We sell smokers' goods and want a round petrol pocket lighter, to be carried like a pocket watch.
It is a gift line: one push should open it and light it, and it must last.

1. Volume and price: 30,000 a year, at a factory cost of no more than 15 euros each.
2. Size: it must slip into a watch pocket. No more than 65 mm across in any direction and 14 mm thick, fittings included, and no more than 55 g without fuel.
3. Lighting: one hand, one push of 3 to 10 N. The lid then stays open by itself. Shutting it puts out the flame and makes it ready again.
4. Safety in the pocket: the owner can lock it shut without a tool.
5. Fuel: ordinary lighter petrol. At least 6 ml of room for the fuel and whatever holds it. It must not leak, or dry out while shut.
6. Supplies: standard flints, 2.4 mm by 5 mm, and standard round wicks, 2.5 mm. The owner changes the flint and refills without tools.
7. Life: twenty lights a day for ten years, about 70,000 openings.
8. Handling: a thumb's 20 N at the edge of the lid, shut or open, must bend nothing.
9. Looks: a bright finish that stands up to keys and coins, with some ornament on both faces and on top.
10. Carrying: a place to tie a fob cord 1 mm thick.
11. Maker: a firm in pressed and turned brassware. Pieces outside its trade may be bought in, but no machine can be bought for the sake of one piece. Assembly is by hand, with simple jigs.

# The design

**What one push has to pay for**

1. **The lid's spring does the work; the finger only releases it.** The push must raise the lid and strike the flint. A flint pressed with 4 N, at an assumed drag of 0.5 over 5 mm of wheel rim, takes 10 mJ. With a fast lid and some margin I want about 40 mJ. A button that drove everything directly would average 5 N if it rose to the permitted 10 N, so it would need 8 mm of stroke. That stands out of the rim and is awkward to lock. Instead the thumb winds a spring while shutting the lid, and the button needs only 1.2 mm.

2. **The main spring is a coil round the hinge.** It is flat wire, 0.65 mm radially by 0.4 mm, in 10.8 turns. It gives 35 N mm shut and 16 N mm open, so a 90 degree swing releases 25.5 N mm × 1.57 = 40 mJ. Shut, the wire sees 6 × 35 / (0.4 × 0.65²) = 1,240 MPa, and about 1,380 MPa at the inside of the coil, where the curve adds a ninth, hence spring steel.

**Tank and works in one disc**

3. **The case is the tank.** Two brass shells, 0.6 mm thick, meet at a seam round the rim and, with the lid, make a disc 50.8 mm across and 10 mm thick. A separate tank with 0.4 mm brass walls would have about 2,300 mm² of wall. That adds 8 g, which uses up the whole 55 g, and takes 0.8 mm off the depth of fuel. Two brass bands lap the seam from inside.

4. **A stepped deck roofs the tank.** The wheel and wick stand on the high part. At the button end it drops 5 mm to give the lid's catch a long leg. On a flat deck at the high level the leg would be 7.4 mm from heel to button instead of 12.7 mm, 5.1 times as stiff, and release would take over 10 N. A flat deck at the low level would cost 1.7 ml. The stepped one leaves about 870 mm² × 8.8 mm, less 0.8 ml for the rounded rim, bush and bands: 6.9 ml.

**One step of the wheel for each opening**

5. **A claw on the lid pulls the wheel round.** The claw's pin sits on the lid, 4.5 mm from the hinge. As the lid rises, the claw hooks one of five drive pins and draws it 72 degrees. The hook reaches its pin only after 43 degrees of lid, so the wick is bare and the lid is moving fast by then. On shutting, the claw's sloping nose ducks under the next pin, and flint friction holds the wheel still.

6. **The wheel is moulded in one piece.** Its 48 file teeth and five pins lie along one direction of pull. Cutting the teeth needs a special machine, which the brief rules out, and separate pins would add fitting work to a price held at 15 euros. It is tool steel, metal injection moulded, hardened, and ground on its ends.

7. **Sparks leave the top of the wheel level with the wick.** The wheel's top is 2 mm above the mouth of the wick tube, and the wick stands 3.5 mm out of it.

8. **A lever feeds the flint.** Its finger follows the flint down a slotted tube. A spring pushes the lever's tail with 4.9 N on a 9.1 mm arm, and the main spring's other leg adds to it. On a new flint that makes (45 + 35) / 16.3 = 4.9 N shut and (45 + 16) / 16.3 = 3.7 N open. Lifting the lever 20 degrees frees the tube for a new flint.

**Stopping a fast lid**

9. **The lid's two ears are their own buffers.** Each has a tail that meets a stop rising from the deck. I estimate a peak of 1.7 N m, or 120 N on each tail at 7 mm, and about 680 MPa in the ears. Brass would yield, so the ears are full-hard 301 stainless strip, 0.7 mm thick, with large inside corners. Tail and stop meet on a 30 degree slope, which leads the blow into the stop's leg. Both ears are the same piece.

**Catch, button and lock**

10. **One leaf holds the lid and returns the button.** A nib on the lid plate sits in a window of the catch. The nib lies beyond the button's line, so the catch moves 1.8 times as far there. It needs 1.5 mm to clear, which is 0.83 mm at the button.

11. **The button is a nut.** Three turns at 0.4 mm pitch take up the whole 1.2 mm stroke and lock the lid. Flats on the stem, in a slot of the catch, stop it turning.

**Keeping petrol in**

12. **A sprung snuffer caps the wick.** It presses on the wick tube's cone with about 1.9 N and floats sideways to centre itself.

13. **The filler screw carries the cord.** Its ball has a 1.5 mm eye. A rubber washer under the cap is squeezed from 1.0 to 0.8 mm. The bush's flange bears on the rim, so a fall on the ball can't drive it in.

**How each family is made**

- Shells and lid: drawing brass, blanked, drawn and trimmed, with holes pierced after the draw; then engraved where called for and chromed.
- Deck, bands, bracket, lid plate, hinge cover: brass strip, pressed and bent. The deck's flanges are lanced, because relief notches would open the tank.
- Lever and claw: C45 steel strip, pressed, bent and hardened.
- Ears, catch, claw spring: hard 301 strip. The ears stay flat; the other two are bent to a radius of about four thicknesses.
- Tubes, bushes, sleeve, snuffer and its cup, button, filler screw: turned from free-cutting brass.
- Post, hinge screw, axle and its screw, claw pin, stem: cold-headed. The two screws share an M1.6 thread.
- Coil springs: wound from wire, spring steel for the main spring and 304 stainless for the other two.
- Rim plate: coined nickel silver.
- Bought: flint, wick, wadding, rivets, retaining clip, washer.

**Assembly, from hot to cold**

1. On the bench, solder with tin-antimony (245 °C): wick tube and riveted catch to deck, snuffer cup to lid plate with snuffer and spring inside, flint tube to bracket, cover to lever.
2. Lay bands, filler bush and deck in the lower shell, close with the upper shell, and add the button bush. Sweat in a jig with tin-silver-copper, which melts 25 °C lower. Test for leaks and plate.
3. Sweat ears and lid plate into the lid, plate it with the rim plate's seat masked from the chrome, and add the rim plate with tin-bismuth, which melts lower still.
4. Fit wick, wadding, washer and filler screw. Peen the stem over the button, push it in from outside and clip it.
5. Build wheel, claw, flint, lever and lid on the bracket and hinge sleeve; rivet the claw pin.
6. Lower these works into the case; fit axle screw, hinge post and hinge screw.
7. With the lid open, set the nib with pliers to suit the catch.

**Check against the brief**

1. Cost: not costed; quotes for pieces, plating and tooling, and the time for assembly, must be added up against the 15 euros before release. The moulded wheel, identical ears, shared thread and pressed strip pieces serve it. Whether the tooling pays at 30,000 a year belongs in that sum.
2. Size and mass: met. 57.6 mm of the 65 from rim plate to ball, 12.2 mm of the 14 over the hinge heads, 47 g of the 55.
3. Push: to be tested. I estimate 4.5 to 7 N, or 3.8 N with a very smooth nib. The aim of the sparks, the snuffing and the reset also need trying. The lid staying open: met, with 16 N mm still on it against under 3 N mm from its own weight, about 12 g at 22 mm.
4. Lock: met; no travel is left.
5. Fuel room: met, 6.9 ml. Leaks and drying out: to be tested. The washer is not confined at its edge; if it spreads, the cap needs a rim round it. If vapour gets past the snuffer's brass seat, that needs a soft lining.
6. Flint, wick and refilling: met, with a 2.5 mm flint bore and a 2.6 mm wick bore. A little over 2 mm of each flint is left unused.
7. Life: to be tested, above all the ears, the brass stops and the solder behind them. The fatigue of the main spring and the catch has to be worked out first.
8. Thumb load: to be tested. Open, 20 N × 43 mm = 0.86 N m, half the lid's own blow. Shut, it, the main spring and the snuffer's spring put 26 N on the nib.
9. Ornament: met, with engraved lines on both faces and the coined plate on top. Wear of the finish: to be tested. The rim plate and the brass hinge heads have no chrome, and need plating if they mark.
10. Cord: met, with the 1.5 mm eye.
11. Maker's limits: met; the wheel, the headed pieces and the springs can be bought in, and assembly needs only simple jigs, heat for soldering and hand tools.

One hazard remains. A single push of under 10 N does not meet the 15 N of ISO 9994, so pocket safety rests on the screw lock, which the owner may forget. Before release the button needs a block that sets itself whenever the lid shuts, since the standard also accepts two independent actions. Moving it aside comes on top of the brief's one push, so the buyer must agree to it first, and the two together have to be tried with one hand. The model still lacks this block.

design.py (build123d, millimetres) builds the pieces and their assembly, and ends with product, the parts list, where each made piece names the folder of its shop programs. Its other words: bodies: what moves as one, the first standing still; joins: how the copies of a body hold; joints: a tree, each at 0 in the pose drawn; after: joints that move first; holds_by: the pair that keeps a setting, or hand, or load; stops: copies that meet at the end of a range; followers: pushed along until they touch; springs: their two ends; order: each copy with the way it comes from, and how far; show: about six seconds of the product at work; stands: false if it is held, hung or bolted down; comes_out: pulls right out; pushed: stays until it is moved on; in_place: wound, tied or threaded where it sits; limbs: a latch, tab or flap that bends as part of its piece; yearly: how many are made in a year; spec: the ratings, loads, sizes and flows of such a product. Part 1 of 2:

FILE: design.py
"""Round semi-automatic petrol pocket lighter.

Pieces are drawn as the lighter is held: X from the hinge to the button, Y up toward the lid,
Z through the case, with the seam at Z = 0."""
from functools import cache
from math import asin, atan2, cos, degrees, radians, sin, sqrt, tan

from build123d import *


def polar(r, angle):
    return Vector(r * cos(radians(angle)), r * sin(radians(angle)))


# Case
CASE_R, CASE_T, RIM_R, JOINT, GAP = 25.4, 10.0, 4.5, 13.0, 0.1
SHELL_T, LID_T = 0.6, 0.7  # the thicker lid gives its ears play between the shells
FACE, INSIDE, LID_INSIDE = CASE_T / 2, CASE_T / 2 - SHELL_T, CASE_T / 2 - LID_T
SHOULDER, SHOULDER_R, EDGE_R = (-10, 5.5), 14.0, 1.0  # the squared rim under the hinge
LID_ROUND, LID_SQUARE, LID_HEEL = 114, 138, 145.5  # degrees: the lid's rim squares off toward its heel
SILL, EAR_ROOT, SEAM_R, TONGUE_W = 8.3, -23.1, 0.1, 0.8
BAND_X, BAND_HALF, BAND_PITCH, BAND_DEEP = (2.5, 10.7), 8.7, 0.4, 0.15
FRAME, FRAME_DEEP = [(6.5, -19.7), (-21.3, 6.4), (-21.3, 1.2), (1.1, -20.3)], 0.1
PLATE_T, PLATE_HALF, PLATE_W, CROWN_R, LOBE_R, LOBE_PITCH, RELIEF = 0.8, 11.7, 7.0, 9.0, 1.6, 2.7, 0.15

HINGE, OPEN = Vector(-20.8, 11), 90
EAR_R, EAR_T, POST_D, POST_L, SLEEVE_D, SCREW_D, SCREW_PITCH, SCREW_L, TAP_L = 3.0, 0.7, 2.5, 9.8, 3.5, 1.6, 0.35, 3.0, 4.0
HEAD_D, HEAD_H, HEAD_EDGE, SLOT_W, SLOT_DEEP = 3.9, 1.1, 0.4, 0.4, 0.5
COVER_T, COVER_FROM, COVER_TO = 0.25, 106, 228
BARREL_W = 2 * (LID_INSIDE - EAR_T) - GAP
# each ear's tail is a spring, whose sloping tip meets a stop on the deck's flange and takes up the lid's swing
TAIL_L, TAIL_BACK, TAIL_FRONT, TAIL_TIP_R, TAIL_ROOT, TAIL_R, NOTCH_R, CRANK_EYE_R = 7.0, 2.0, 0.4, 0.5, 4.6, 3.5, 2.0, 2.0
STOP_R, STOP_H, STOP_LEG, STOP_SLOPE, THROAT_R, STOP_FOOT_R = 6.8, 1.9, (9.0, 12.8), 30, 1.5, 6.5  # the slope leads the blow into the stop's leg

# Spark wheel, and a standard 2.4 x 5 flint in a 2.5 bore
AXLE = Vector(-4.5, HINGE.Y)
AXLE_D, KNURL, AXLE_HEAD_D, AXLE_HEAD_H, DIMPLE, AXLE_PLAY = 2.4, 0.15, 3.3, 0.7, 0.2, 0.3  # the play lets the bracket settle on the deck
WHEEL_R, WHEEL_W, WHEEL_BORE, HUB_D, TEETH, TOOTH_H, TOOTH_RAKE = 4.0, 3.0, 2.6, 3.6, 48, 0.3, 8
PINS, PIN_D, PIN_R, PIN_END = 5, 1.0, 3.1, -140  # degrees: where the claw leaves a pin
PIN_REST = PIN_END + 360 / PINS
FLINT_D, FLINT_L, TUBE_BORE, TUBE_D, SPIGOT_D, TUBE_L, TUBE_SLOT, TUBE_FLOOR = 2.4, 5.0, 2.5, 4.2, 3.6, 4.7, 1.5, 0.8
BRACKET_T, BRACKET_R, BRACKET_L, BRACKET_TOP, SHELF_Y = 1.0, 0.8, 6.4, 5.3, -9.1
BRACKET_W = 2 * (INSIDE - DIMPLE)
HUB_L = BRACKET_W - 2 * (BRACKET_T + GAP)

# Double claw: its pin is a crank on the lid, and its stroke is 1.8 longer than the step from pin to pin
CRANK_R, CRANK_REST, CLAW_PIN_D, CLAW_PIN_HEAD = 4.5, -5, 1.5, 0.2
CRANK, CRANK_OPEN = polar(CRANK_R, CRANK_REST), polar(CRANK_R, CRANK_REST + OPEN)
CLAW_T, CLAW_R, CLAW_W, CLAW_EYE_R, CLAW_NECK, CLAW_LOW, CLAW_WEB, CLAW_LOBE = 0.5, 0.75, 4.4, 1.4, 4.0, -2.2, (11.5, 14.5), (7.8, -2.9)
HOOK_H, HOOK_RAKE, CREST_L, SEAT_L, NOSE_L, NOSE_ANGLE = 1.25, 10, 0.3, 2.7, 3.2, 28
CLAW_DIP = [(11.9, -1.1), (9.5, -1.1)]  # clears the spent pin, which would hold the hook down
REACH = (AXLE + polar(PIN_R, PIN_END) - HINGE - CRANK_OPEN).length
NEXT_PIN = AXLE + polar(PIN_R, PIN_REST) - HINGE - CRANK
CLAW_TILT = degrees(atan2(NEXT_PIN.Y, NEXT_PIN.X))
LEAF_T, LEAF_R, LEAF_W, LEAF_FREE, LEAF_RIVET = 0.12, 0.5, 2.8, 12, -1.2  # the claw spring holds the claw up to the pins with 0.3 N
LEAF_LINE = [(x, SHELF_Y + (BRACKET_T + LEAF_T) / 2 + y) for x, y in [(-3, 0), (5.5, 0), (5.5, 1.5), (-6.5, 3.1)]]  # it stays under the claw's web with the lid open

# Flint lever and its spring: 3.7 to 4.9 N on a new flint and 3.0 to 4.2 N on a spent one
LEVER_T, LEVER_R, LEVER_W, FINGER_W, FINGER_FROM, LEVER_LOW, SEAT_FROM, SEAT_TO = 0.6, 0.9, 2.8, 1.0, 12.4, -3.8, 0.5, 3.0
LEVER_HIGH, LEVER_LIFT, LEVER_WIDE, WAIST_FROM = WHEEL_R + FLINT_L + LEVER_T / 2, 20, BARREL_W - 2 * (LEVER_T + LEVER_R), 5.3
SPRING_AT, TANG_W, TANG_L = 1.6, 2.7, 3.0
LEVER_LINE = [(SPRING_AT + TANG_L, SHELF_Y), (-0.2, SHELF_Y), (-1.5, LEVER_LOW), (6.6, LEVER_LOW), (10.3, LEVER_HIGH), (17.8, LEVER_HIGH)]
FLINT_WIRE, FLINT_COIL_D, FLINT_FREE, FLINT_FITTED = 0.45, 4.0, 19.5, AXLE.X - HINGE.X - BRACKET_L / 2 - SPRING_AT

# Main spring: flat wire, whose inner edge swells to 0.43 in coiling; 35 N mm at 1250 MPa shut, 16 N mm open
WIRE, WIRE_W, COIL_R, COIL_PITCH, TURNS, PRELOAD, LID_LEG = 0.65, 0.4, 2.17, 0.47, 11, 160, 2.2
CROOK_R, COIL_FROM, COIL_TO = (CLAW_PIN_D + WIRE) / 2, CRANK_REST, TURNS * 360 - 78
COIL_L = COIL_PITCH * (COIL_TO - COIL_FROM) / 360
COIL_START, COIL_END = polar(COIL_R, COIL_FROM) - Vector(0, 0, COIL_L / 2), polar(COIL_R, COIL_TO) + Vector(0, 0, COIL_L / 2)
LID_LEG_ROOT = COIL_START + polar(CROOK_R, COIL_FROM) + polar(CROOK_R, COIL_FROM - 90)
LID_LEG_TIP = LID_LEG_ROOT + polar(LID_LEG, COIL_FROM)
LEVER_LEG_TIP = Vector(SEAT_TO + WIRE / 2, LEVER_LOW - LEVER_T / 2, COIL_L / 2)  # crooked over the front edge of the lever's seat
LEVER_LEG = [COIL_END, COIL_END + polar((LEVER_LEG_TIP.X - COIL_END.X) / cos(radians(COIL_TO + 90)), COIL_TO + 90), LEVER_LEG_TIP]

# Deck, seam bands, wick and snuffer
DECK_T, DECK_R, DECK_W, DECK_TOP, FRONT_FLOOR = 0.6, 0.5, 2 * INSIDE - GAP, -0.5, -5.5
REAR_CORNER, FRONT_STEP, REAR_END, FRONT_END, LAP_X, LAP_TOP = -21.6, 14.5, -24.7, 24.0, (-20.4, 12.6), 1.8
RIVET_X, RIVET_D, RIVET_HEAD_D, RIVET_HEAD_H = 20.2, 1.2, 2.1, 0.72  # a standard solid rivet, as set
DECK_LINE = [(x, y - DECK_T / 2) for x, y in [(REAR_END, DECK_TOP), (FRONT_STEP, DECK_TOP), (FRONT_STEP, FRONT_FLOOR), (FRONT_END, FRONT_FLOOR)]]
TONGUE_ROOT = Vector(-sqrt((CASE_R - DECK_T - DECK_R) ** 2 - (DECK_TOP + DECK_R) ** 2), DECK_TOP + DECK_R)
BACKING_T, BACKING_W, BACKING_R = 0.4, 3.2, 24.2
WICK_X, WICK_D, WICK_TUBE_D, WICK_TUBE_L, WICK_SPIGOT_L, NOZZLE_D, NOZZLE_L = 5.0, 2.5, 4.6, 13.5, 1.5, 3.2, 1.2
WICK_LINE = [(WICK_X, 16.5), (WICK_X, -5), (-16, -5), (-16, -11), (14, -11), (14, -17), (-7, -17)]
SNUFFER_D, SNUFFER_BORE, SNUFFER_L, SNUFFER_DEEP = 5.0, 4.0, 6.5, 5.5
COLLAR_D, COLLAR_T, FLOAT, DROP = 6.3, 0.5, 0.6, 0.6  # it floats to centre itself, and drops as the lid lifts
CUP_D, CUP_BORE, CUP_L, CUP_DEEP = 7.8, 6.8, 7.8, 6.5  # the cup reaches the lid's crown, so its spring can't lift it
SNUFFER_WIRE, SNUFFER_COIL_D, SNUFFER_FREE = 0.5, 6.4, 7.5  # 1.9 N on the wick tube's cone
SNUFFER_SEAT = DECK_TOP + WICK_TUBE_L - NOZZLE_L * (SNUFFER_BORE - NOZZLE_D) / (WICK_TUBE_D - NOZZLE_D)

# Filler
FILLER_D, FILLER_PITCH, BUSH_D, NECK_D, BUSH_L, BUSH_RIM, WASHER_T, SQUEEZE = 5.0, 0.5, 7.0, 6.0, 6.0, 0.5, 1.0, 0.2
BUSH_FACE = sqrt(CASE_R ** 2 - ((NECK_D + GAP) / 2) ** 2) + BUSH_RIM
TIP_EDGE, CAP_EDGE = 0.4, 0.3
PLUG_L, RELIEF_D, RELIEF_L, CAP_H, BALL_R, BALL_AT, COVE_R, EYE_D = 6.5, 4.2, 1.0, 0.8, 1.9, 3.0, 0.6, 1.5
BACKING_END = degrees(asin((NECK_D + GAP) / 2 / BACKING_R))
REAR_BAND = 180 + degrees(asin((DECK_T - DECK_TOP) / BACKING_R)), 270 - BACKING_END
FRONT_BAND = 270 + BACKING_END, 360 - degrees(asin((DECK_T - FRONT_FLOOR) / BACKING_R))

# Button and catch: distances from the middle of the case along the button's axis
BUTTON_ANGLE, BUTTON_D, BUTTON_L, STROKE, STEM_D, STEM_PITCH, STEM_THREAD_L = 19, 4.0, 2.1, 1.2, 2.0, 0.4, 3.9
CATCH_AT, KEY, KEY_L, CLIP_AT = 20.5, 1.2, 1.0, 0.6
CLIP_D, CLIP_BORE, CLIP_T, CLIP_MOUTH, GROOVE_W = 4.0, 1.5, 0.4, 1.28, 0.45  # DIN 6799 size 1.5
GUIDE_D, FLANGE_D, FLANGE_T = 4.0, 5.0, 0.4
GUIDE_L, BUTTON_AT = CASE_R - CATCH_AT - CLIP_AT - CLIP_T, CASE_R + FLANGE_T + STROKE
STEM_L = BUTTON_AT + BUTTON_L - CATCH_AT
CATCH_T, CATCH_R, CATCH_W, FOOT_L, LEAD_L, LEAD_ANGLE, WINDOW_W, WINDOW_L = 0.3, 1.2, 5.0, 7.0, 3.0, 30, 3.0, 2.0
CATCH_FREE, CATCH_PLAY, BUTTON_EDGE, PEEN = 2.5, 0.2, 0.4, 0.3
KEEPER_T, KEEPER_Y, KEEPER_X, KEEPER_WINDOW, KEEPER_PLAY = 0.8, 13.3, (0.9, 20.2), (10.5, 18.1), 0.5
NIB_W, NIB_R, NIB_ROOT, NIB_L = 1.6, 0.7, 17.5, 2.0  # it lets go at 0.9 mm and 4.5 to 7 N on the button
NIB_KNEE = Vector(NIB_ROOT, KEEPER_T / 2)
NIB_LINE = [(KEEPER_WINDOW[1], KEEPER_T / 2), NIB_KNEE, NIB_KNEE - polar(NIB_L, BUTTON_ANGLE)]  # square to the catch, which slides off without drawing the lid down
KEEPER_TOP = KEEPER_Y + KEEPER_T
COLLAR_AT, SNUFFER_FITTED = KEEPER_TOP + DROP - SNUFFER_SEAT, CUP_DEEP - DROP - COLLAR_T
SNUFFER_LIFT = KEEPER_TOP + CUP_DEEP - SNUFFER_SEAT - SNUFFER_L


def on_catch(y):
    """The point at height y on the catch's upright leg."""
    return Vector((CATCH_AT - CATCH_T / 2 - y * sin(radians(BUTTON_ANGLE))) / cos(radians(BUTTON_ANGLE)), y)


CATCH_HEEL, CATCH_KNEE = on_catch(FRONT_FLOOR + CATCH_T / 2), on_catch(KEEPER_TOP + 1.3)
CATCH_LINE = [CATCH_HEEL - Vector(FOOT_L, 0), CATCH_HEEL, CATCH_KNEE, CATCH_KNEE + polar(LEAD_L, 90 + BUTTON_ANGLE + LEAD_ANGLE)]
WINDOW_AT = (NIB_KNEE + Vector(0, KEEPER_Y)).dot(polar(1, 90 + BUTTON_ANGLE)) + KEEPER_T / 2 + CATCH_PLAY - WINDOW_L / 2

ON_BASE, UNDER = (Align.CENTER, Align.CENTER, Align.MIN), (Align.CENTER, Align.CENTER, Align.MAX)
FROM_MIN, FROM_MAX = (Align.MIN, Align.CENTER), (Align.MAX, Align.CENTER)
BUTTON_PLANE = Plane((0, 0, 0), x_dir=polar(1, 90 + BUTTON_ANGLE), z_dir=polar(1, BUTTON_ANGLE))
PLAN = Plane.XZ  # X and Z, seen from below


def strip(line, t, r, width):
    """Strip of thickness t bent along a middle line, with inside radius r."""
    with BuildPart() as part:
        with BuildSketch():
            with BuildLine():
                FilletPolyline(*line, radius=r + t / 2)
            trace(line_width=t)
        extrude(amount=width / 2, both=True)
    return part.part


def channel(cheek, x0, x1, web, way, width, t, r):
    """Two cheeks joined from x0 to x1 by a web, whose outside lies at Y = web and which they leave along way."""
    with BuildPart() as part:
        with BuildSketch(Plane.YZ.offset(x0)):
            with Locations((web + way * width / 2, 0)):
                RectangleRounded(width, width, r + t)
                RectangleRounded(width - 2 * t, width - 2 * t, r, mode=Mode.SUBTRACT)
            with Locations((web + way * (r + t + width), 0)):
                Rectangle(2 * width, 2 * width, mode=Mode.SUBTRACT)
        extrude(amount=x1 - x0)
        with BuildSketch(Plane.XY.offset(width / 2 - t), Plane.XY.offset(-width / 2)):
            add(cheek)
        extrude(amount=t, dir=(0, 0, 1))
    return part.part


def curved_strip(r, t, angles, width):
    """Strip of thickness t, curved to inside radius r from one angle to the other."""
    with BuildPart() as part:
        with BuildSketch():
            with BuildLine():
                CenterArc((0, 0), r + t / 2, angles[0], angles[1] - angles[0])
            trace(line_width=t)
        extrude(amount=width / 2, both=True)
    return part.part


def slotted_head(d, h, edge):
    with BuildPart() as head:
        with BuildSketch(Plane.XZ):
            with BuildLine():
                Polyline((0, h), (0, 0), (d / 2, 0), (d / 2, edge))
                TangentArc((0, h), (d / 2, edge), tangent=(1, 0))
            make_face()
        revolve(axis=Axis.Z)
        with Locations((0, 0, h - min(SLOT_DEEP, h / 2))):
            Box(d + 1, SLOT_W, h, align=ON_BASE, mode=Mode.SUBTRACT)
    return head.part


@cache
def disc(wall, r=CASE_R, centre=(0, 0), edge=RIM_R):
    """The case as a solid disc, less a wall all round."""
    with BuildPart() as part:
        with Locations(centre):
            Cylinder(r - wall, CASE_T - 2 * wall)
        fillet(part.edges().filter_by(GeomType.CIRCLE), edge - wall)
    return part.part


@cache
def body_form(wall):
    return disc(wall) + disc(wall, SHOULDER_R, SHOULDER, EDGE_R)


@cache
def lid_form(wall):
    """The lid as a solid: radial sections whose corners tighten toward the hinge."""
    with BuildPart() as part:
        for angle in range(18, 163, 6):
            f = min(max((angle - LID_ROUND) / (LID_SQUARE - LID_ROUND), 0), 1)
            corner = RIM_R - (RIM_R - EDGE_R) * f * f * (3 - 2 * f)
            with BuildSketch(Plane((0, 0, 0), x_dir=polar(1, angle), z_dir=polar(1, angle - 90))) as section:
                with Locations((CASE_R - wall, 0)):
                    Rectangle(16, CASE_T - 2 * wall, align=(Align.MAX, Align.CENTER))
                fillet(section.vertices().group_by(Axis.X)[-1], corner - wall)
        loft()
    return part.part


def engraving():
    """The lines on each face, as (points, depth), cut with a 90 degree point."""
    bands = [([(x + k * BAND_PITCH, -BAND_HALF), (x + k * BAND_PITCH, BAND_HALF)], BAND_DEEP) for x in BAND_X for k in (-1, 0, 1)]
    return bands + [(FRAME, FRAME_DEEP)]


@cache
def shell():
    with BuildPart() as part:
        add(body_form(0))
        add(body_form(SHELL_T), mode=Mode.SUBTRACT)
        split(bisect_by=Plane.XY)
        split(bisect_by=PLAN.offset(-JOINT))
        # the rim opens for the hinge, and the face runs on as the ear
        with Locations((HINGE.X + EAR_R, SILL)):
            Box(10, 10, CASE_T + 2, align=(Align.MAX, Align.MIN, Align.CENTER), mode=Mode.SUBTRACT)
        with BuildSketch(Plane.XY.offset(INSIDE)):
            Polygon((EAR_ROOT, SILL), (HINGE.X + EAR_R, SILL), (HINGE.X + EAR_R, JOINT), (HINGE.X, JOINT), (EAR_ROOT, HINGE.Y), align=None)
            with Locations(HINGE):
                Circle(EAR_R)
                Circle((POST_D + GAP) / 2, mode=Mode.SUBTRACT)
        extrude(amount=SHELL_T)
        # the seam, and half seats for the deck's tongue and both bushes
        Torus(CASE_R, SEAM_R, mode=Mode.SUBTRACT)
        with Locations((HINGE.X, DECK_TOP - DECK_T)):
            Box(10, 10, TONGUE_W + GAP, align=(Align.MAX, Align.MIN, Align.CENTER), mode=Mode.SUBTRACT)
        for plane, d in ((PLAN, NECK_D), (BUTTON_PLANE, GUIDE_D)):
            with Locations(plane.offset(CASE_R)):
                Cylinder((d + GAP) / 2, 2 * RIM_R, mode=Mode.SUBTRACT)
        for points, deep in engraving():
            for a, b in zip(points, points[1:]):
                way = Vector(b) - Vector(a)
                with BuildSketch(Plane((*a, FACE), x_dir=Vector(0, 0, 1).cross(way), z_dir=way)):
                    Polygon((0, -deep), (2 * deep, deep), (-2 * deep, deep), align=None)
                extrude(amount=way.length, mode=Mode.SUBTRACT)
    return part.part


def make_upper_shell():
    with BuildPart() as part:
        add(shell())
        # sunk seat for the axle screw; its back bears on the wheel's axle
        with Locations((AXLE.X, AXLE.Y, INSIDE)):
            Cylinder((AXLE_HEAD_D + AXLE_PLAY) / 2 + GAP, DIMPLE, align=UNDER)
        with Locations((AXLE.X, AXLE.Y, FACE)):
            CounterBoreHole((SCREW_D + AXLE_PLAY) / 2, (AXLE_HEAD_D + AXLE_PLAY) / 2, DIMPLE)
    return part.part


def make_lower_shell():
    return mirror(shell(), Plane.XY)  # engraved like the upper one


def make_lid():
    with BuildPart() as part:
        add(lid_form(0))
        split(bisect_by=PLAN.offset(-JOINT - GAP), keep=Keep.BOTTOM)
        add(lid_form(LID_T), mode=Mode.SUBTRACT)
        with BuildSketch():
            with Locations(HINGE):
                Circle(EAR_R + 2 * GAP)
            Polygon(HINGE, polar(CASE_R - 1, LID_HEEL), polar(CASE_R + 3, LID_HEEL), polar(CASE_R + 3, LID_HEEL + 10), align=None)
        extrude(amount=CASE_T, both=True, mode=Mode.SUBTRACT)
    return part.part


@cache
def crown(lift):
    """The rim plate's curve, lifted off the lid's rim."""
    with BuildPart() as part:
        with BuildSketch(Plane.XZ):
            with Locations((CASE_R - CROWN_R, 0)):
                Circle(CROWN_R + lift)
        revolve(axis=Axis.Z, revolution_arc=180)
    return part.part


def plate_relief():
    """What is sunk in the rim plate: an oval between two shields."""
    with BuildPart() as part:
        with BuildSketch(PLAN.offset(CROWN_R - CASE_R)):
            with BuildLine():
                Line((3, -2.4), (3, 2.4))
                ThreePointArc((3, 2.4), (6, 1.9), (8.6, 0))
                ThreePointArc((8.6, 0), (6, -1.9), (3, -2.4))
            make_face()
            mirror(about=Plane.YZ)
            Ellipse(2.3, 2.6)
        extrude(amount=CROWN_R + 2 * PLATE_T, dir=(0, 1, 0))
        add(crown(PLATE_T - RELIEF), mode=Mode.SUBTRACT)
    return part.part


def make_rim_plate():
    with BuildPart() as part:
        with BuildSketch(PLAN.offset(CROWN_R - CASE_R)):
            RectangleRounded(2 * (PLATE_HALF - LOBE_R), PLATE_W, 1.3 * LOBE_R)
            with GridLocations(2 * (PLATE_HALF - LOBE_R), LOBE_PITCH, 2, 2):
                Circle(LOBE_R)
        extrude(amount=-CASE_R)
        add(crown(PLATE_T), mode=Mode.INTERSECT)
        add(crown(0), mode=Mode.SUBTRACT)
        add(plate_relief(), mode=Mode.SUBTRACT)
    return part.part

def make_lid_ear():
    """Hinge ring."""
    seat, front = KEEPER_TOP - HINGE.Y, WICK_X - 1.6 - HINGE.X
    root, back, neck, nape = (-TAIL_FRONT, -TAIL_ROOT), (-TAIL_BACK, -2), (5.9, 0.8), (0.7, 2.8)  # the inside corners, which the stop's blow loads
    tip = (-TAIL_BACK, -TAIL_L - (TAIL_BACK - TAIL_FRONT) / tan(radians(STOP_SLOPE)))
    with BuildPart() as part:
        with BuildSketch() as ear:
            Polygon(back, tip, (-TAIL_FRONT, -TAIL_L), root, (5.3, -2.2), neck, (8.2, 2.3), (12, 2.3), (12.4, 5.7),
                    (20.4, 5.7), (21, seat), (front, seat), (front, 9.5), (18, 9.6), (12, 7.6), (5.6, 6.8), nape, align=None)
            Circle(EAR_R)
            with Locations(CRANK):
                Circle(CRANK_EYE_R)
            fillet([v for v in ear.vertices() if v.Y > 5 or v.X > 7], 0.35)
            for corner, r in ((tip, TAIL_TIP_R), (root, TAIL_R), (back, NOTCH_R), (neck, NOTCH_R), (nape, NOTCH_R)):
                fillet(ear.vertices().sort_by_distance(corner)[0], r)
            Circle((SLEEVE_D + GAP) / 2, mode=Mode.SUBTRACT)
        extrude(amount=EAR_T / 2, both=True)
        with Locations(Pos(CRANK.X, CRANK.Y, EAR_T / 2), Pos(CRANK.X, CRANK.Y, -EAR_T / 2) * Rot(180, 0, 0)):
            CounterSinkHole(CLAW_PIN_D / 2, CLAW_PIN_D / 2 + CLAW_PIN_HEAD, counter_sink_angle=90)
    return part.part


def keeper_outline():
    """The lid plate without its nib; the catch's round tip enters the window and centres the lid."""
    width, (x0, x1) = 2 * LID_INSIDE - GAP, KEEPER_WINDOW
    with BuildSketch() as plate:
        with Locations((KEEPER_X[0], 0)):
            Rectangle(KEEPER_X[1] - KEEPER_X[0], width, align=FROM_MIN)
        fillet(plate.vertices().group_by(Axis.X)[-1], width / 2 - GAP)
        fillet(plate.vertices().group_by(Axis.X)[0], 0.4)
        with Locations((x0, 0)):
            RectangleRounded(x1 - x0, CATCH_W + KEEPER_PLAY, 0.9, align=FROM_MIN, mode=Mode.SUBTRACT)
        with Locations((WICK_X, 0)):
            Circle((SNUFFER_D + FLOAT) / 2, mode=Mode.SUBTRACT)
    return plate.sketch


def make_lid_plate():
    """Carries the snuffer, and the nib that the catch holds"""
    with BuildPart() as part:
        extrude(keeper_outline(), amount=KEEPER_T)
        add(strip(NIB_LINE, KEEPER_T, NIB_R, NIB_W), rotation=(90, 0, 0))
    return part.part


def make_snuffer():
    with BuildPart() as part:
        Cylinder(SNUFFER_D / 2, SNUFFER_L, align=ON_BASE)
        with Locations((0, 0, COLLAR_AT)):
            Cylinder(COLLAR_D / 2, COLLAR_T, align=ON_BASE)
        Cylinder(SNUFFER_BORE / 2, SNUFFER_DEEP, align=ON_BASE, mode=Mode.SUBTRACT)
    return part.part


def make_snuffer_cup():
    with BuildPart() as part:
        Cylinder(CUP_D / 2, CUP_L, align=ON_BASE)
        Cylinder(CUP_BORE / 2, CUP_DEEP, align=ON_BASE, mode=Mode.SUBTRACT)
    return part.part


def make_snuffer_spring():
    with BuildPart() as part:
        Cylinder(SNUFFER_COIL_D / 2, SNUFFER_FITTED, align=ON_BASE)
        Hole(SNUFFER_COIL_D / 2 - SNUFFER_WIRE)
    return part.part


def deck_outline():
    """The deck seen from above: its ends follow the inside of the rim."""
    with BuildSketch() as outline:
        with Locations((REAR_END, 0)):
            RectangleRounded(FRONT_END - REAR_END, DECK_W, RIM_R - SHELL_T, align=FROM_MIN)
        with Locations((REAR_CORNER, 0)):
            RectangleRounded(2.4, DECK_W, 0.3, align=FROM_MIN)
        with Locations((RIVET_X, 0)):
            Circle((RIVET_D + GAP) / 2, mode=Mode.SUBTRACT)
        with Locations((WICK_X, 0)):
            Circle((SPIGOT_D + GAP) / 2, mode=Mode.SUBTRACT)
    return outline.sketch


def deck_flange():
    """Laps the inside of a shell, and rises to overhang the lid ear's tail."""
    (x0, x1), root, (rear, front) = LAP_X, DECK_TOP + DECK_R, (HINGE.X + x for x in STOP_LEG)
    nose, throat = (HINGE + Vector(x, (TAIL_L - x) * tan(radians(STOP_SLOPE)) - TAIL_FRONT) for x in (STOP_R, STOP_LEG[0]))
    with BuildSketch() as flange:
        Polygon((x0, root), (x1, root), (x1, LAP_TOP), (front, LAP_TOP), (front, HINGE.Y + STOP_H), (rear - 0.8, HINGE.Y + STOP_H),
                HINGE + Vector(STOP_R, DECK_T), nose, throat, (rear, LAP_TOP), (x0, LAP_TOP), align=None)
        fillet([v for v in flange.vertices() if v.Y > root + GAP and abs(v.X - rear) > GAP], 0.3)
        for corner, r in ((throat, THROAT_R), ((rear, LAP_TOP), STOP_FOOT_R)):
            fillet(flange.vertices().sort_by_distance(corner)[0], r)
    return flange.sketch


def make_deck():
    """Roof of the tank: its ends rest on the seam bands, and a tongue at the hinge end lies in the seam."""
    bend, middle = DECK_R + DECK_T / 2, CASE_R - DECK_T / 2
    with BuildPart() as part:
        add(strip(DECK_LINE, DECK_T, DECK_R, DECK_W))
        with Locations((LAP_X[0], DECK_TOP)):
            Box(LAP_X[1] - LAP_X[0], 2, 2 * DECK_W, align=(Align.MIN, Align.CENTER, Align.CENTER), mode=Mode.SUBTRACT)
        add(channel(deck_flange(), *LAP_X, DECK_TOP - DECK_T, 1, DECK_W, DECK_T, DECK_R))
        extrude(PLAN * deck_outline(), amount=CASE_R, both=True, mode=Mode.INTERSECT)
        with BuildSketch():
            with BuildLine():
                turn = RadiusArc(TONGUE_ROOT - Vector(0, bend), TONGUE_ROOT.normalized() * middle, bend)
                RadiusArc(turn @ 1, (-sqrt(middle ** 2 - (SILL - GAP) ** 2), SILL - GAP), middle)
            trace(line_width=DECK_T)
        extrude(amount=TONGUE_W / 2, both=True)
    return part.part


def make_rear_band():
    """The bands lap the tank's seam from inside, line up the shells, and run from the filler bush up to the deck."""
    return curved_strip(BACKING_R, BACKING_T, REAR_BAND, BACKING_W)


def make_front_band():
    return curved_strip(BACKING_R, BACKING_T, FRONT_BAND, BACKING_W)


def make_wick_tube():
    with BuildPart() as part:
        Cylinder(SPIGOT_D / 2, WICK_SPIGOT_L, align=UNDER)
        Cylinder(WICK_TUBE_D / 2, WICK_TUBE_L - NOZZLE_L, align=ON_BASE)
        with Locations((0, 0, WICK_TUBE_L)):
            Cone(WICK_TUBE_D / 2, NOZZLE_D / 2, NOZZLE_L, align=UNDER)
        Hole((WICK_D + GAP) / 2)  # takes a standard 2.5 lighter wick
    return part.part


def make_wick(d=WICK_D):
    with BuildPart() as part:
        with BuildLine() as path:
            FilletPolyline(*WICK_LINE, radius=2.8)
        with BuildSketch(Plane(WICK_LINE[0], z_dir=(0, -1, 0))):
            Circle(d / 2)
        sweep(path=path.wire())
    return part.part


def make_wadding():
    """Cotton packed round the wick; it swells to fill the tank"""
    with BuildPart() as part:
        with BuildSketch():
            Polygon((-26, -2), (14, -2), (14, -7), (26, -7), (26, BUSH_L - BUSH_FACE), (-26, BUSH_L - BUSH_FACE), align=None)
            Circle(BACKING_R - GAP, mode=Mode.INTERSECT)
        extrude(amount=WICK_D, both=True)
        add(make_wick(), mode=Mode.SUBTRACT)
    return part.part


def make_filler_bush():
    """Its flange bears on the rim, so a fall on the filler can't drive it in."""
    with BuildPart() as part:
        Cylinder(NECK_D / 2, BUSH_L, align=UNDER)
        Cylinder(BUSH_D / 2, BUSH_RIM, align=UNDER)
        Hole(FILLER_D / 2)
    return part.part


def make_filler_washer():
    with BuildPart() as part:
        Cylinder(BUSH_D / 2, WASHER_T, align=ON_BASE)
        Hole(FILLER_D / 2)
    return part.part


COVE = Vector(sqrt((BALL_R + COVE_R) ** 2 - (BALL_AT - CAP_H - COVE_R) ** 2), CAP_H + COVE_R)
BALL_NECK = COVE + (Vector(0, BALL_AT) - COVE).normalized() * COVE_R


def make_filler_screw():
    """Cap with a ball."""
    with BuildPart() as part:
        with BuildSketch(Plane.XZ):
            with BuildLine():
                Polyline((0, BALL_AT + BALL_R), (0, -PLUG_L), (FILLER_D / 2 - TIP_EDGE, -PLUG_L), (FILLER_D / 2, TIP_EDGE - PLUG_L),
                         (FILLER_D / 2, -RELIEF_L), (RELIEF_D / 2, -RELIEF_L), (RELIEF_D / 2, 0), (BUSH_D / 2, 0),
                         (BUSH_D / 2, CAP_H - CAP_EDGE), (BUSH_D / 2 - CAP_EDGE, CAP_H), (COVE.X, CAP_H))
                RadiusArc((COVE.X, CAP_H), BALL_NECK, COVE_R)
                TangentArc((0, BALL_AT + BALL_R), BALL_NECK, tangent=(1, 0))
            make_face()
        revolve(axis=Axis.Z)
        with Locations(Plane.YZ * Pos(0, BALL_AT)):
            Cylinder(EYE_D / 2, 3 * BALL_R, mode=Mode.SUBTRACT)  # the eye
    return part.part


def make_hinge_post():
    with BuildPart() as part:
        add(slotted_head(HEAD_D, HEAD_H, HEAD_EDGE))
        Cylinder(POST_D / 2, POST_L, align=UNDER)  # the hinge pin, tapped for the screw
        with Locations((0, 0, -POST_L)):
            Cylinder(SCREW_D / 2, TAP_L, align=ON_BASE, mode=Mode.SUBTRACT)
            Cylinder((SCREW_D - SCREW_PITCH) / 2, TAP_L + 3 * SCREW_PITCH, align=ON_BASE, mode=Mode.SUBTRACT)
    return part.part


def make_hinge_screw():
    """Clamps the shells' ears on the sleeve, which keeps them off the lid."""
    with BuildPart() as part:
        add(slotted_head(HEAD_D, HEAD_H, HEAD_EDGE))
        Cylinder(SCREW_D / 2, SCREW_L, align=UNDER)
    return part.part


def make_hinge_sleeve():
    """Fills the main spring, and holds lid, lever and spring together before the post goes in."""
    with BuildPart() as part:
        Cylinder(SLEEVE_D / 2, 2 * INSIDE)
        Hole((POST_D + GAP) / 2)
    return part.part


def make_axle_screw():
    """Draws the wheel's axle, and with it the bracket, against the upper shell."""
    with BuildPart() as part:
        add(slotted_head(AXLE_HEAD_D, AXLE_HEAD_H, HEAD_EDGE))
        Cylinder(SCREW_D / 2, SCREW_L, align=UNDER)
    return part.part


def make_wheel_axle():
    """Keeps the wheel in its bracket: knurled into the lower cheek, and tapped for the axle screw."""
    with BuildPart() as part:
        Cylinder(AXLE_D / 2, BRACKET_W, align=UNDER)
        with Locations((0, 0, -BRACKET_W)):
            Cylinder((AXLE_D + KNURL) / 2, BRACKET_T, align=ON_BASE)
        Hole(SCREW_D / 2, TAP_L)
        Hole((SCREW_D - SCREW_PITCH) / 2, TAP_L + 3 * SCREW_PITCH)
    return part.part


def make_hinge_cover():
    return curved_strip(EAR_R - COVER_T, COVER_T, (COVER_FROM, COVER_TO), BARREL_W)


def lever_cheek():
    root = LEVER_LOW + LEVER_T / 2 + LEVER_R
    with BuildSketch() as cheek:
        Circle(EAR_R - COVER_T)
        Polygon((SEAT_FROM, root), (SEAT_TO, root), (SEAT_TO, 0), (SEAT_FROM, 0), align=None)
        split(bisect_by=PLAN.offset(-root), keep=Keep.BOTTOM)
        Circle((SLEEVE_D + GAP) / 2, mode=Mode.SUBTRACT)
    return cheek.sketch


def make_flint_lever():
    """Its tail takes the flint spring on a tang; its arm ducks under the claw pin and lays a finger on the flint."""
    with BuildPart() as part:
        add(strip(LEVER_LINE, LEVER_T, LEVER_R, LEVER_WIDE))
        for x, y, high, width in ((SPRING_AT, SHELF_Y, 2, TANG_W), (WAIST_FROM, 0, 30, LEVER_W), (FINGER_FROM, LEVER_HIGH, 2, FINGER_W)):
            with Locations((x, y, width / 2 + 1), (x, y, -width / 2 - 1)):
                Box(20, high, 2, align=(Align.MIN, Align.CENTER, Align.CENTER), mode=Mode.SUBTRACT)
        add(channel(lever_cheek(), SEAT_FROM, SEAT_TO, LEVER_LOW - LEVER_T / 2, 1, BARREL_W, LEVER_T, LEVER_R))
    return part.part


def make_flint_spring():
    with BuildPart() as part:
        Cylinder(FLINT_COIL_D / 2, FLINT_FITTED, align=ON_BASE)
        Hole(FLINT_COIL_D / 2 - FLINT_WIRE)
    return part.part


def make_main_spring():
    """One leg lifts the claw pin and so the lid; the other bears on the lever, and adds to the flint's load."""
    coil = Rot(0, 0, COIL_FROM) * Helix(COIL_PITCH, COIL_L, COIL_R, center=(0, 0, -COIL_L / 2))
    with BuildPart() as part:
        with BuildSketch(Plane(coil @ 0, x_dir=polar(1, COIL_FROM), z_dir=coil % 0)):
            Rectangle(WIRE, WIRE_W)
        sweep(path=coil, is_frenet=True)
        ends = part.faces().filter_by(GeomType.PLANE).sort_by(Axis.Z)
        with BuildLine() as leg:
            TangentArc(COIL_START, LID_LEG_ROOT, tangent=polar(1, COIL_FROM - 90))
            Line(LID_LEG_ROOT, LID_LEG_TIP)
        sweep(ends[0], leg.wire())
        with BuildLine() as crook:
            FilletPolyline(*LEVER_LEG, radius=CROOK_R)
        sweep(ends[-1], crook.wire())
    return part.part


def claw_arm():
    """The seat rides on the wheel's pins and the hook draws one; on the way back the nose ducks under the next. The lobe stops the lifted lever."""
    corner = Vector(REACH + PIN_D / 2 * tan(radians(45 + HOOK_RAKE / 2)), -PIN_D / 2)
    tip = corner + polar(HOOK_H, 90 + HOOK_RAKE)
    crest = tip + Vector(CREST_L, 0)
    nose = crest + polar(NOSE_L, -NOSE_ANGLE)
    with BuildSketch() as arm:
        Polygon((0, -CLAW_EYE_R), (CLAW_NECK, -CLAW_EYE_R), CLAW_LOBE, (CLAW_WEB[0] - 1.5, CLAW_LOW), (nose.X - 1, CLAW_LOW), nose, crest, tip, corner,
                corner - Vector(SEAT_L, 0), *CLAW_DIP, polar(CLAW_EYE_R, 75), align=None)
        Circle(CLAW_EYE_R)
        fillet([v for v in arm.vertices() if v.X > CLAW_EYE_R and v.Y < 0], 0.3)
        Circle((CLAW_PIN_D + 2 * GAP) / 2, mode=Mode.SUBTRACT)
    return arm.sketch


def make_claw():
    """Two arms, one each side of the wheel, and a web under it that the claw spring presses on."""
    return channel(claw_arm(), *CLAW_WEB, CLAW_LOW - CLAW_R - CLAW_T, 1, CLAW_W, CLAW_T, CLAW_R)


def make_claw_pin():
    """Headed at one end and riveted at the other, flush in the lid's ears."""
    with BuildPart() as part:
        Cylinder(CLAW_PIN_D / 2, 2 * LID_INSIDE)
        with Locations((0, 0, LID_INSIDE)):
            Cone(CLAW_PIN_D / 2, CLAW_PIN_D / 2 + CLAW_PIN_HEAD, CLAW_PIN_HEAD, align=UNDER)
        mirror(about=Plane.XY)
    return part.part


def make_claw_spring():
    with BuildPart() as part:
        add(strip(LEAF_LINE, LEAF_T, LEAF_R, LEAF_W))
        with Locations(PLAN.offset(-SHELF_Y) * Pos(LEAF_RIVET, 0)):
            Cylinder((RIVET_D + GAP) / 2, 2, mode=Mode.SUBTRACT)
    return part.part


def make_spark_wheel(length=HUB_L):
    """Sharp one-way file teeth and solid drive pins; moulded in one piece instead of chisel-cut"""
    tip = Vector(WHEEL_R, 0)
    tooth = tip - polar(TOOTH_H, -TOOTH_RAKE), tip
    with BuildPart() as part:
        with BuildSketch():
            Polygon(*[point.rotate(Axis.Z, k * 360 / TEETH) for k in range(TEETH) for point in tooth], align=None)
        extrude(amount=WHEEL_W / 2, both=True)
        Cylinder(HUB_D / 2, length)
        with PolarLocations(PIN_R, PINS):
            Cylinder(PIN_D / 2, length)
        Hole(WHEEL_BORE / 2)
    return part.part


CHEEK_TOP, CHEEK_LOW = BRACKET_TOP - BRACKET_T - BRACKET_R, SHELF_Y + BRACKET_T / 2 + BRACKET_R
SHELF_ROOT, FOOT_H = BRACKET_T + BRACKET_R - BRACKET_W / 2, AXLE.Y + CHEEK_LOW - LAP_TOP


def bracket_shelf():
    """Seats the flint spring on a tang, and carries the claw spring."""
    with BuildSketch() as shelf:
        Rectangle(BRACKET_L, -2 * SHELF_ROOT)
        with Locations((-BRACKET_L / 2, 0)):
            RectangleRounded(2 * TANG_L, TANG_W, 0.5)
        with Locations((LEAF_RIVET, 0)):
            Circle((RIVET_D + GAP) / 2, mode=Mode.SUBTRACT)
    return shelf.sketch


def make_wheel_bracket():
    """Bridges the wheel; one cheek stands on the deck's flange, the other turns in as a shelf"""
    cheek, middle = Pos(0, CHEEK_LOW) * Rectangle(BRACKET_L, CHEEK_TOP - CHEEK_LOW, align=(Align.CENTER, Align.MIN)), BRACKET_R + BRACKET_T / 2
    with BuildPart() as part:
        add(channel(cheek, -BRACKET_L / 2, BRACKET_L / 2, BRACKET_TOP, -1, BRACKET_W, BRACKET_T, BRACKET_R))
        with Locations((0, CHEEK_LOW, BRACKET_W / 2)):
            Box(BRACKET_L, FOOT_H, BRACKET_T, align=(Align.CENTER, Align.MAX, Align.MAX))
        with BuildSketch(Plane.YZ):
            with BuildLine():
                CenterArc((CHEEK_LOW, SHELF_ROOT), middle, 180, 90)
            trace(line_width=BRACKET_T)
        extrude(amount=BRACKET_L / 2, both=True)
        extrude(PLAN.offset(-SHELF_Y) * bracket_shelf(), amount=BRACKET_T / 2, both=True)
        Hole((AXLE_D + GAP / 2) / 2)
        with Locations(PLAN.offset(-BRACKET_TOP)):
            Cylinder((SPIGOT_D + GAP) / 2, 4, mode=Mode.SUBTRACT)
    return part.part

def make_flint_tube():
    """Slit for the lever's finger, which follows the flint down as it wears."""
    with BuildPart() as part:
        Cylinder(SPIGOT_D / 2, BRACKET_T, align=UNDER)
        Cylinder(TUBE_D / 2, TUBE_L, align=ON_BASE)
        Hole(TUBE_BORE / 2)
        with Locations((0, 0, TUBE_FLOOR)):
            Box(2 * TUBE_D, TUBE_SLOT, TUBE_L, align=ON_BASE, mode=Mode.SUBTRACT)
    return part.part


def make_flint():
    return Cylinder(FLINT_D / 2, FLINT_L, align=ON_BASE)


def catch_holes():
    """A keyhole that stops the stem turning, and a window for the lid's nib."""
    with BuildSketch() as holes:
        RectangleRounded(STEM_D + 0.4, KEY + 0.15, 0.15)
        with Locations((WINDOW_AT, 0)):
            RectangleRounded(WINDOW_L, WINDOW_W, 0.15)
    return holes.sketch


def catch_corners():
    """What is cut off to round the catch's tip."""
    with BuildSketch() as corners:
        Rectangle(CATCH_W / 2, CATCH_W + 1, align=FROM_MAX)
        with Locations((-CATCH_W / 2, 0)):
            Circle(CATCH_W / 2, mode=Mode.SUBTRACT)
    return corners.sketch


def make_catch():
    """Leaf spring: holds the lid and returns the button. A rivet keeps its heel from peeling off the deck."""
    with BuildPart() as part:
        add(strip(CATCH_LINE, CATCH_T, CATCH_R, CATCH_W))
        extrude(BUTTON_PLANE.offset(CATCH_AT) * catch_holes(), amount=1, both=True, mode=Mode.SUBTRACT)
        lead = BUTTON_ANGLE + LEAD_ANGLE
        extrude(Plane(CATCH_LINE[-1], x_dir=polar(1, 90 + lead), z_dir=polar(1, lead)) * catch_corners(), amount=CATCH_T, both=True, mode=Mode.SUBTRACT)
        with Locations(PLAN.offset(-FRONT_FLOOR) * Pos(RIVET_X, 0)):
            Cylinder((RIVET_D + GAP) / 2, 2, mode=Mode.SUBTRACT)
    return part.part


def make_rivet(grip=CATCH_T + DECK_T):
    half = grip / 2
    with BuildPart() as part:
        with BuildSketch(Plane.XZ):
            with BuildLine():
                Polyline((0, RIVET_HEAD_H), (0, -half), (RIVET_D / 2, -half), (RIVET_D / 2, 0), (RIVET_HEAD_D / 2, 0))
                TangentArc((0, RIVET_HEAD_H), (RIVET_HEAD_D / 2, 0), tangent=(1, 0))
            make_face()
        revolve(axis=Axis.Z)
        mirror(about=Plane.XY.offset(-half))
    return part.part


def make_leaf_rivet():
    return make_rivet(LEAF_T + BRACKET_T)


def make_button_bush():
    with BuildPart() as part:
        Cylinder(GUIDE_D / 2, GUIDE_L, align=UNDER)
        Cylinder(FLANGE_D / 2, FLANGE_T, align=ON_BASE)
        Hole((STEM_D + GAP) / 2)
    return part.part


def make_button_stem():
    """Its tip is peened over the button on the bench; it then goes in from outside, and a clip keeps it."""
    with BuildPart() as part:
        Cylinder(STEM_D / 2, KEY_L, align=UNDER)
        Box(STEM_D, KEY, KEY_L, align=UNDER, mode=Mode.INTERSECT)
        Cylinder(STEM_D / 2, CLIP_AT, align=ON_BASE)
        Cylinder(CLIP_BORE / 2, STEM_L, align=ON_BASE)
        with Locations((0, 0, STEM_L)):
            Cylinder(STEM_D / 2, STEM_L - CLIP_AT - GROOVE_W, align=UNDER)
            Cone(STEM_D / 2, STEM_D / 2 + PEEN, PEEN, align=UNDER)
    return part.part


def make_clip():
    with BuildPart() as part:
        with BuildSketch():
            Circle(CLIP_D / 2)
            Circle(CLIP_BORE / 2, mode=Mode.SUBTRACT)
            Rectangle(CLIP_D, CLIP_MOUTH, align=FROM_MAX, mode=Mode.SUBTRACT)
        extrude(amount=CLIP_T)
    return part.part


def make_button():
    """A knurled nut on the stem: jammed against the bush it locks the lid, against the peened tip it is ready."""
    with BuildPart() as part:
        Cylinder(BUTTON_D / 2, BUTTON_L, align=ON_BASE)
        chamfer(part.edges().sort_by(Axis.Z)[-1], BUTTON_EDGE)
        with Locations((0, 0, BUTTON_L)):
            CounterSinkHole(STEM_D / 2, STEM_D / 2 + PEEN, counter_sink_angle=90)
    return part.part


LYING = Pos(0, 0, FACE + HEAD_H) * Rot(0, 0, 90)
AT_HINGE, AT_AXLE, AT_CRANK = LYING * Pos(HINGE), LYING * Pos(AXLE), LYING * Pos(HINGE + CRANK)
AT_BUTTON, AT_FILLER, UPRIGHT = LYING * BUTTON_PLANE.location, LYING * PLAN.offset(BUSH_FACE).location, Rot(-90, 0, 0)
AT_SNUFFER, AT_FLINT_SPRING = LYING * Pos(WICK_X, SNUFFER_SEAT) * UPRIGHT, AT_HINGE * Pos(SPRING_AT, SHELF_Y) * Rot(0, 90, 0)

if __name__ == "__main__":
    lid_ear = make_lid_ear()
    assembly = Compound(children=[
        LYING * make_lower_shell(),  # Lower shell-1
        LYING * make_upper_shell(),  # Upper shell-1
        LYING * make_rear_band(),  # Rear band-1
        LYING * make_front_band(),  # Front band-1
        LYING * make_deck(),  # Deck-1
        LYING * Pos(WICK_X, DECK_TOP) * UPRIGHT * make_wick_tube(),  # Wick tube-1
        LYING * make_wick(),  # Wick-1
        LYING * make_wadding(),  # Wadding-1
        AT_FILLER * make_filler_bush(),  # Filler bush-1
        AT_FILLER * make_filler_washer(),  # Filler washer-1
        AT_FILLER * Pos(0, 0, WASHER_T - SQUEEZE) * make_filler_screw(),  # Filler screw-1
        LYING * make_catch(),  # Catch-1
        LYING * Pos(RIVET_X, FRONT_FLOOR + CATCH_T) * UPRIGHT * make_rivet(),  # Rivet-1
        AT_BUTTON * Pos(0, 0, CASE_R) * make_button_bush(),  # Button bush-1
        AT_BUTTON * Pos(0, 0, CATCH_AT) * make_button_stem(),  # Button stem-1
        AT_BUTTON * Pos(0, 0, CATCH_AT + CLIP_AT) * make_clip(),  # Clip-1
        AT_BUTTON * Pos(0, 0, BUTTON_AT) * make_button(),  # Button-1
        LYING * make_lid(),  # Lid-1
        LYING * make_rim_plate(),  # Rim plate-1
        *[AT_HINGE * Pos(0, 0, side * (LID_INSIDE - EAR_T / 2)) * lid_ear for side in (1, -1)],  # Lid ear
        LYING * Pos(0, KEEPER_Y) * UPRIGHT * make_lid_plate(),  # Lid plate-1
        AT_SNUFFER * make_snuffer(),  # Snuffer-1
        AT_SNUFFER * Pos(0, 0, COLLAR_AT + COLLAR_T) * make_snuffer_spring(),  # Snuffer spring-1
        LYING * Pos(WICK_X, KEEPER_TOP) * UPRIGHT * make_snuffer_cup(),  # Snuffer cup-1
        AT_HINGE * Pos(0, 0, -FACE) * Rot(180, 0, 0) * make_hinge_post(),  # Hinge post-1
        AT_HINGE * Pos(0, 0, FACE) * Rot(0, 0, -82) * make_hinge_screw(),  # Hinge screw-1
        AT_HINGE * make_hinge_sleeve(),  # Hinge sleeve-1
        AT_HINGE * make_flint_lever(),  # Flint lever-1
        AT_FLINT_SPRING * make_flint_spring(),  # Flint spring-1
        AT_HINGE * make_hinge_cover(),  # Hinge cover-1
        AT_HINGE * make_main_spring(),  # Main spring-1
        AT_CRANK * make_claw_pin(),  # Claw pin-1
        AT_CRANK * Rot(0, 0, CLAW_TILT) * make_claw(),  # Claw-1
        AT_AXLE * make_claw_spring(),  # Claw spring-1
        AT_AXLE * Pos(LEAF_RIVET, SHELF_Y + BRACKET_T / 2 + LEAF_T) * UPRIGHT * make_leaf_rivet(),  # Leaf rivet-1
        AT_AXLE * make_wheel_bracket(),  # Wheel bracket-1
        AT_AXLE * Pos(0, 0, BRACKET_W / 2) * make_wheel_axle(),  # Wheel axle-1
        AT_AXLE * Pos(0, BRACKET_TOP) * UPRIGHT * make_flint_tube(),  # Flint tube-1
        AT_AXLE * Pos(0, WHEEL_R) * UPRIGHT * make_flint(),  # Flint-1
        AT_AXLE * Rot(0, 0, PIN_REST) * make_spark_wheel(),  # Spark wheel-1
        AT_AXLE * Pos(0, 0, FACE - DIMPLE) * Rot(0, 0, 8) * make_axle_screw(),  # Axle screw-1
    ])


def at(place, *point):
    return list((place * Pos(*point)).position)


def made(name, material, finish, **more):
    return {name: {"folder": name.lower().replace(" ", "_"), "material": material, "finish": finish, **more}}


def thread(male, d, pitch, z0, z1):
    return [{"male": male, "d": d, "pitch": pitch, "from": [0, 0, z0], "to": [0, 0, z1]}]


def put(copy, way, travel):
    return {"put": [copy], "from": way, "travel": travel}


UP, DOWN, FRONT, REAR, OVER, BELOW = [-1, 0, 0], [1, 0, 0], [0, 1, 0], [0, -1, 0], [0, 0, 1], [0, 0, -1]
OUT, IN = list(polar(1, 90 + BUTTON_ANGLE)), list(polar(-1, 90 + BUTTON_ANGLE))
LOCK, CATCH_ROOT, LEAF_ROOT = 360 * STROKE / STEM_PITCH, on_catch(FRONT_FLOOR + 1.8), (Vector(LEAF_LINE[1]) + Vector(LEAF_LINE[2])) / 2
IDLE, STRIKE = 38, 360 / PINS + 3

product = {
    "name": "Round semi-automatic petrol pocket lighter",
    "yearly": 30000,
    "pieces": {
        **made("Lower shell", "brass C260", "chrome"),
        **made("Upper shell", "brass C260", "chrome"),
        **made("Rear band", "brass C260", "brass"),
        **made("Front band", "brass C260", "brass"),
        **made("Deck", "brass C260", "nickel"),
        **made("Wick tube", "brass C360", "nickel"),
        **made("Filler bush", "brass C360", "chrome", threads=thread(False, FILLER_D, FILLER_PITCH, 0, -BUSH_L)),
        **made("Filler screw", "brass C360", "chrome", threads=thread(True, FILLER_D, FILLER_PITCH, -RELIEF_L, -PLUG_L)),
        **made("Catch", "stainless spring steel 301", "stainless steel", flexible=True),
        **made("Button bush", "brass C360", "chrome"),
        **made("Button stem", "stainless steel 304", "stainless steel", set=True, threads=thread(True, STEM_D, STEM_PITCH, STEM_L - STEM_THREAD_L, STEM_L)),
        **made("Button", "brass C360", "chrome", threads=thread(False, STEM_D, STEM_PITCH, 0, BUTTON_L)),
        **made("Lid", "brass C260", "chrome"),
        **made("Rim plate", "nickel silver", "nickel silver"),
        **made("Lid ear", "stainless spring steel 301", "chrome"),
        **made("Lid plate", "brass C260", "brass"),
        **made("Snuffer", "brass C360", "brass"),
        **made("Snuffer spring", "stainless steel 304", "stainless steel"),
        **made("Snuffer cup", "brass C360", "brass"),
        **made("Hinge post", "brass C260", "brass", threads=thread(False, SCREW_D, SCREW_PITCH, -POST_L, TAP_L - POST_L)),
        **made("Hinge screw", "brass C260", "brass", threads=thread(True, SCREW_D, SCREW_PITCH, 0, -SCREW_L)),
        **made("Hinge sleeve", "brass C360", "brass"),
        **made("Flint lever", "steel C45", "nickel"),
        **made("Flint spring", "stainless steel 304", "stainless steel"),
        **made("Hinge cover", "brass C260", "chrome"),
        **made("Main spring", "spring steel", "steel"),
        **made("Claw pin", "cold-heading steel C10C", "nickel", set=True),
        **made("Claw", "steel C45", "blackened steel"),
        **made("Claw spring", "stainless spring steel 301", "stainless steel", flexible=True),
        **made("Wheel bracket", "brass C260", "brass"),
        **made("Wheel axle", "cold-heading steel C10C", "nickel", threads=thread(False, SCREW_D, SCREW_PITCH, 0, -TAP_L)),
        **made("Flint tube", "brass C360", "brass"),
        **made("Spark wheel", "tool steel O1", "blackened steel"),
        **made("Axle screw", "cold-heading steel C10C", "nickel", threads=thread(True, SCREW_D, SCREW_PITCH, 0, -SCREW_L)),
        "Rivet": {"bought": "RIVET 1.2x0.9", "material": "brass C260", "finish": "brass"},
        "Leaf rivet": {"bought": "RIVET 1.2x1.12", "material": "brass C260", "finish": "brass"},
        "Clip": {"bought": "DIN6799 1.5"},
        "Flint": {"bought": "lighter flint 2.4 x 5", "material": "ferrocerium", "finish": "dark grey paint", "grams": 0.15},
        "Wick": {"bought": "braided cotton wick 2.5 x 100", "material": "cotton", "finish": "white fabric", "grams": 0.3},
        "Wadding": {"bought": "cotton wadding", "material": "felt", "finish": "white felt", "grams": 1.2},
        "Filler washer": {"bought": "flat sealing washer 5 x 7 x 1, NBR", "material": "rubber NBR", "finish": "black rubber"},
    },
    "bodies": {
        "case": ["Lower shell-1"],
        "lid": ["Lid-1", "Rim plate-1", "Lid ear-1", "Lid ear-2", "Lid plate-1", "Snuffer cup-1", "Snuffer spring-1", "Claw pin-1"],
        "snuffer": ["Snuffer-1"],
        "claws": ["Claw-1"],
        "flint": ["Flint-1"],
        "wheel": ["Spark wheel-1"],
        "lever": ["Flint lever-1", "Hinge cover-1"],
        "stem": ["Button stem-1", "Clip-1"],
        "button": ["Button-1"],
        "filler": ["Filler screw-1"],
    },
    "joins": [
        # tin-antimony solder, which melts from 245 C, on the parts that are built on the bench
        *[[a, "Deck-1", "solder"] for a in ("Wick tube-1", "Catch-1", "Rivet-1")],
        ["Snuffer cup-1", "Lid plate-1", "solder"],
        ["Flint tube-1", "Wheel bracket-1", "solder"],
        ["Hinge cover-1", "Flint lever-1", "solder"],
        # case and lid are each tinned and sweated in one heat, in a jig on the hinge holes, with tin-silver-copper, which melts 25 C lower
        *[[a, b, "solder"] for a in ("Lower shell-1", "Upper shell-1") for b in ("Deck-1", "Rear band-1", "Front band-1", "Filler bush-1", "Button bush-1")],
        ["Lower shell-1", "Upper shell-1", "solder"],
        *[[a, "Lid-1", "solder"] for a in ("Lid ear-1", "Lid ear-2", "Lid plate-1")],
        ["Rim plate-1", "Lid-1", "solder"],  # after plating, with tin-bismuth, which melts lower still
        *[["Claw pin-1", ear, "stake"] for ear in ("Lid ear-1", "Lid ear-2")],
        ["Wheel axle-1", "Wheel bracket-1", "press"],
    ],
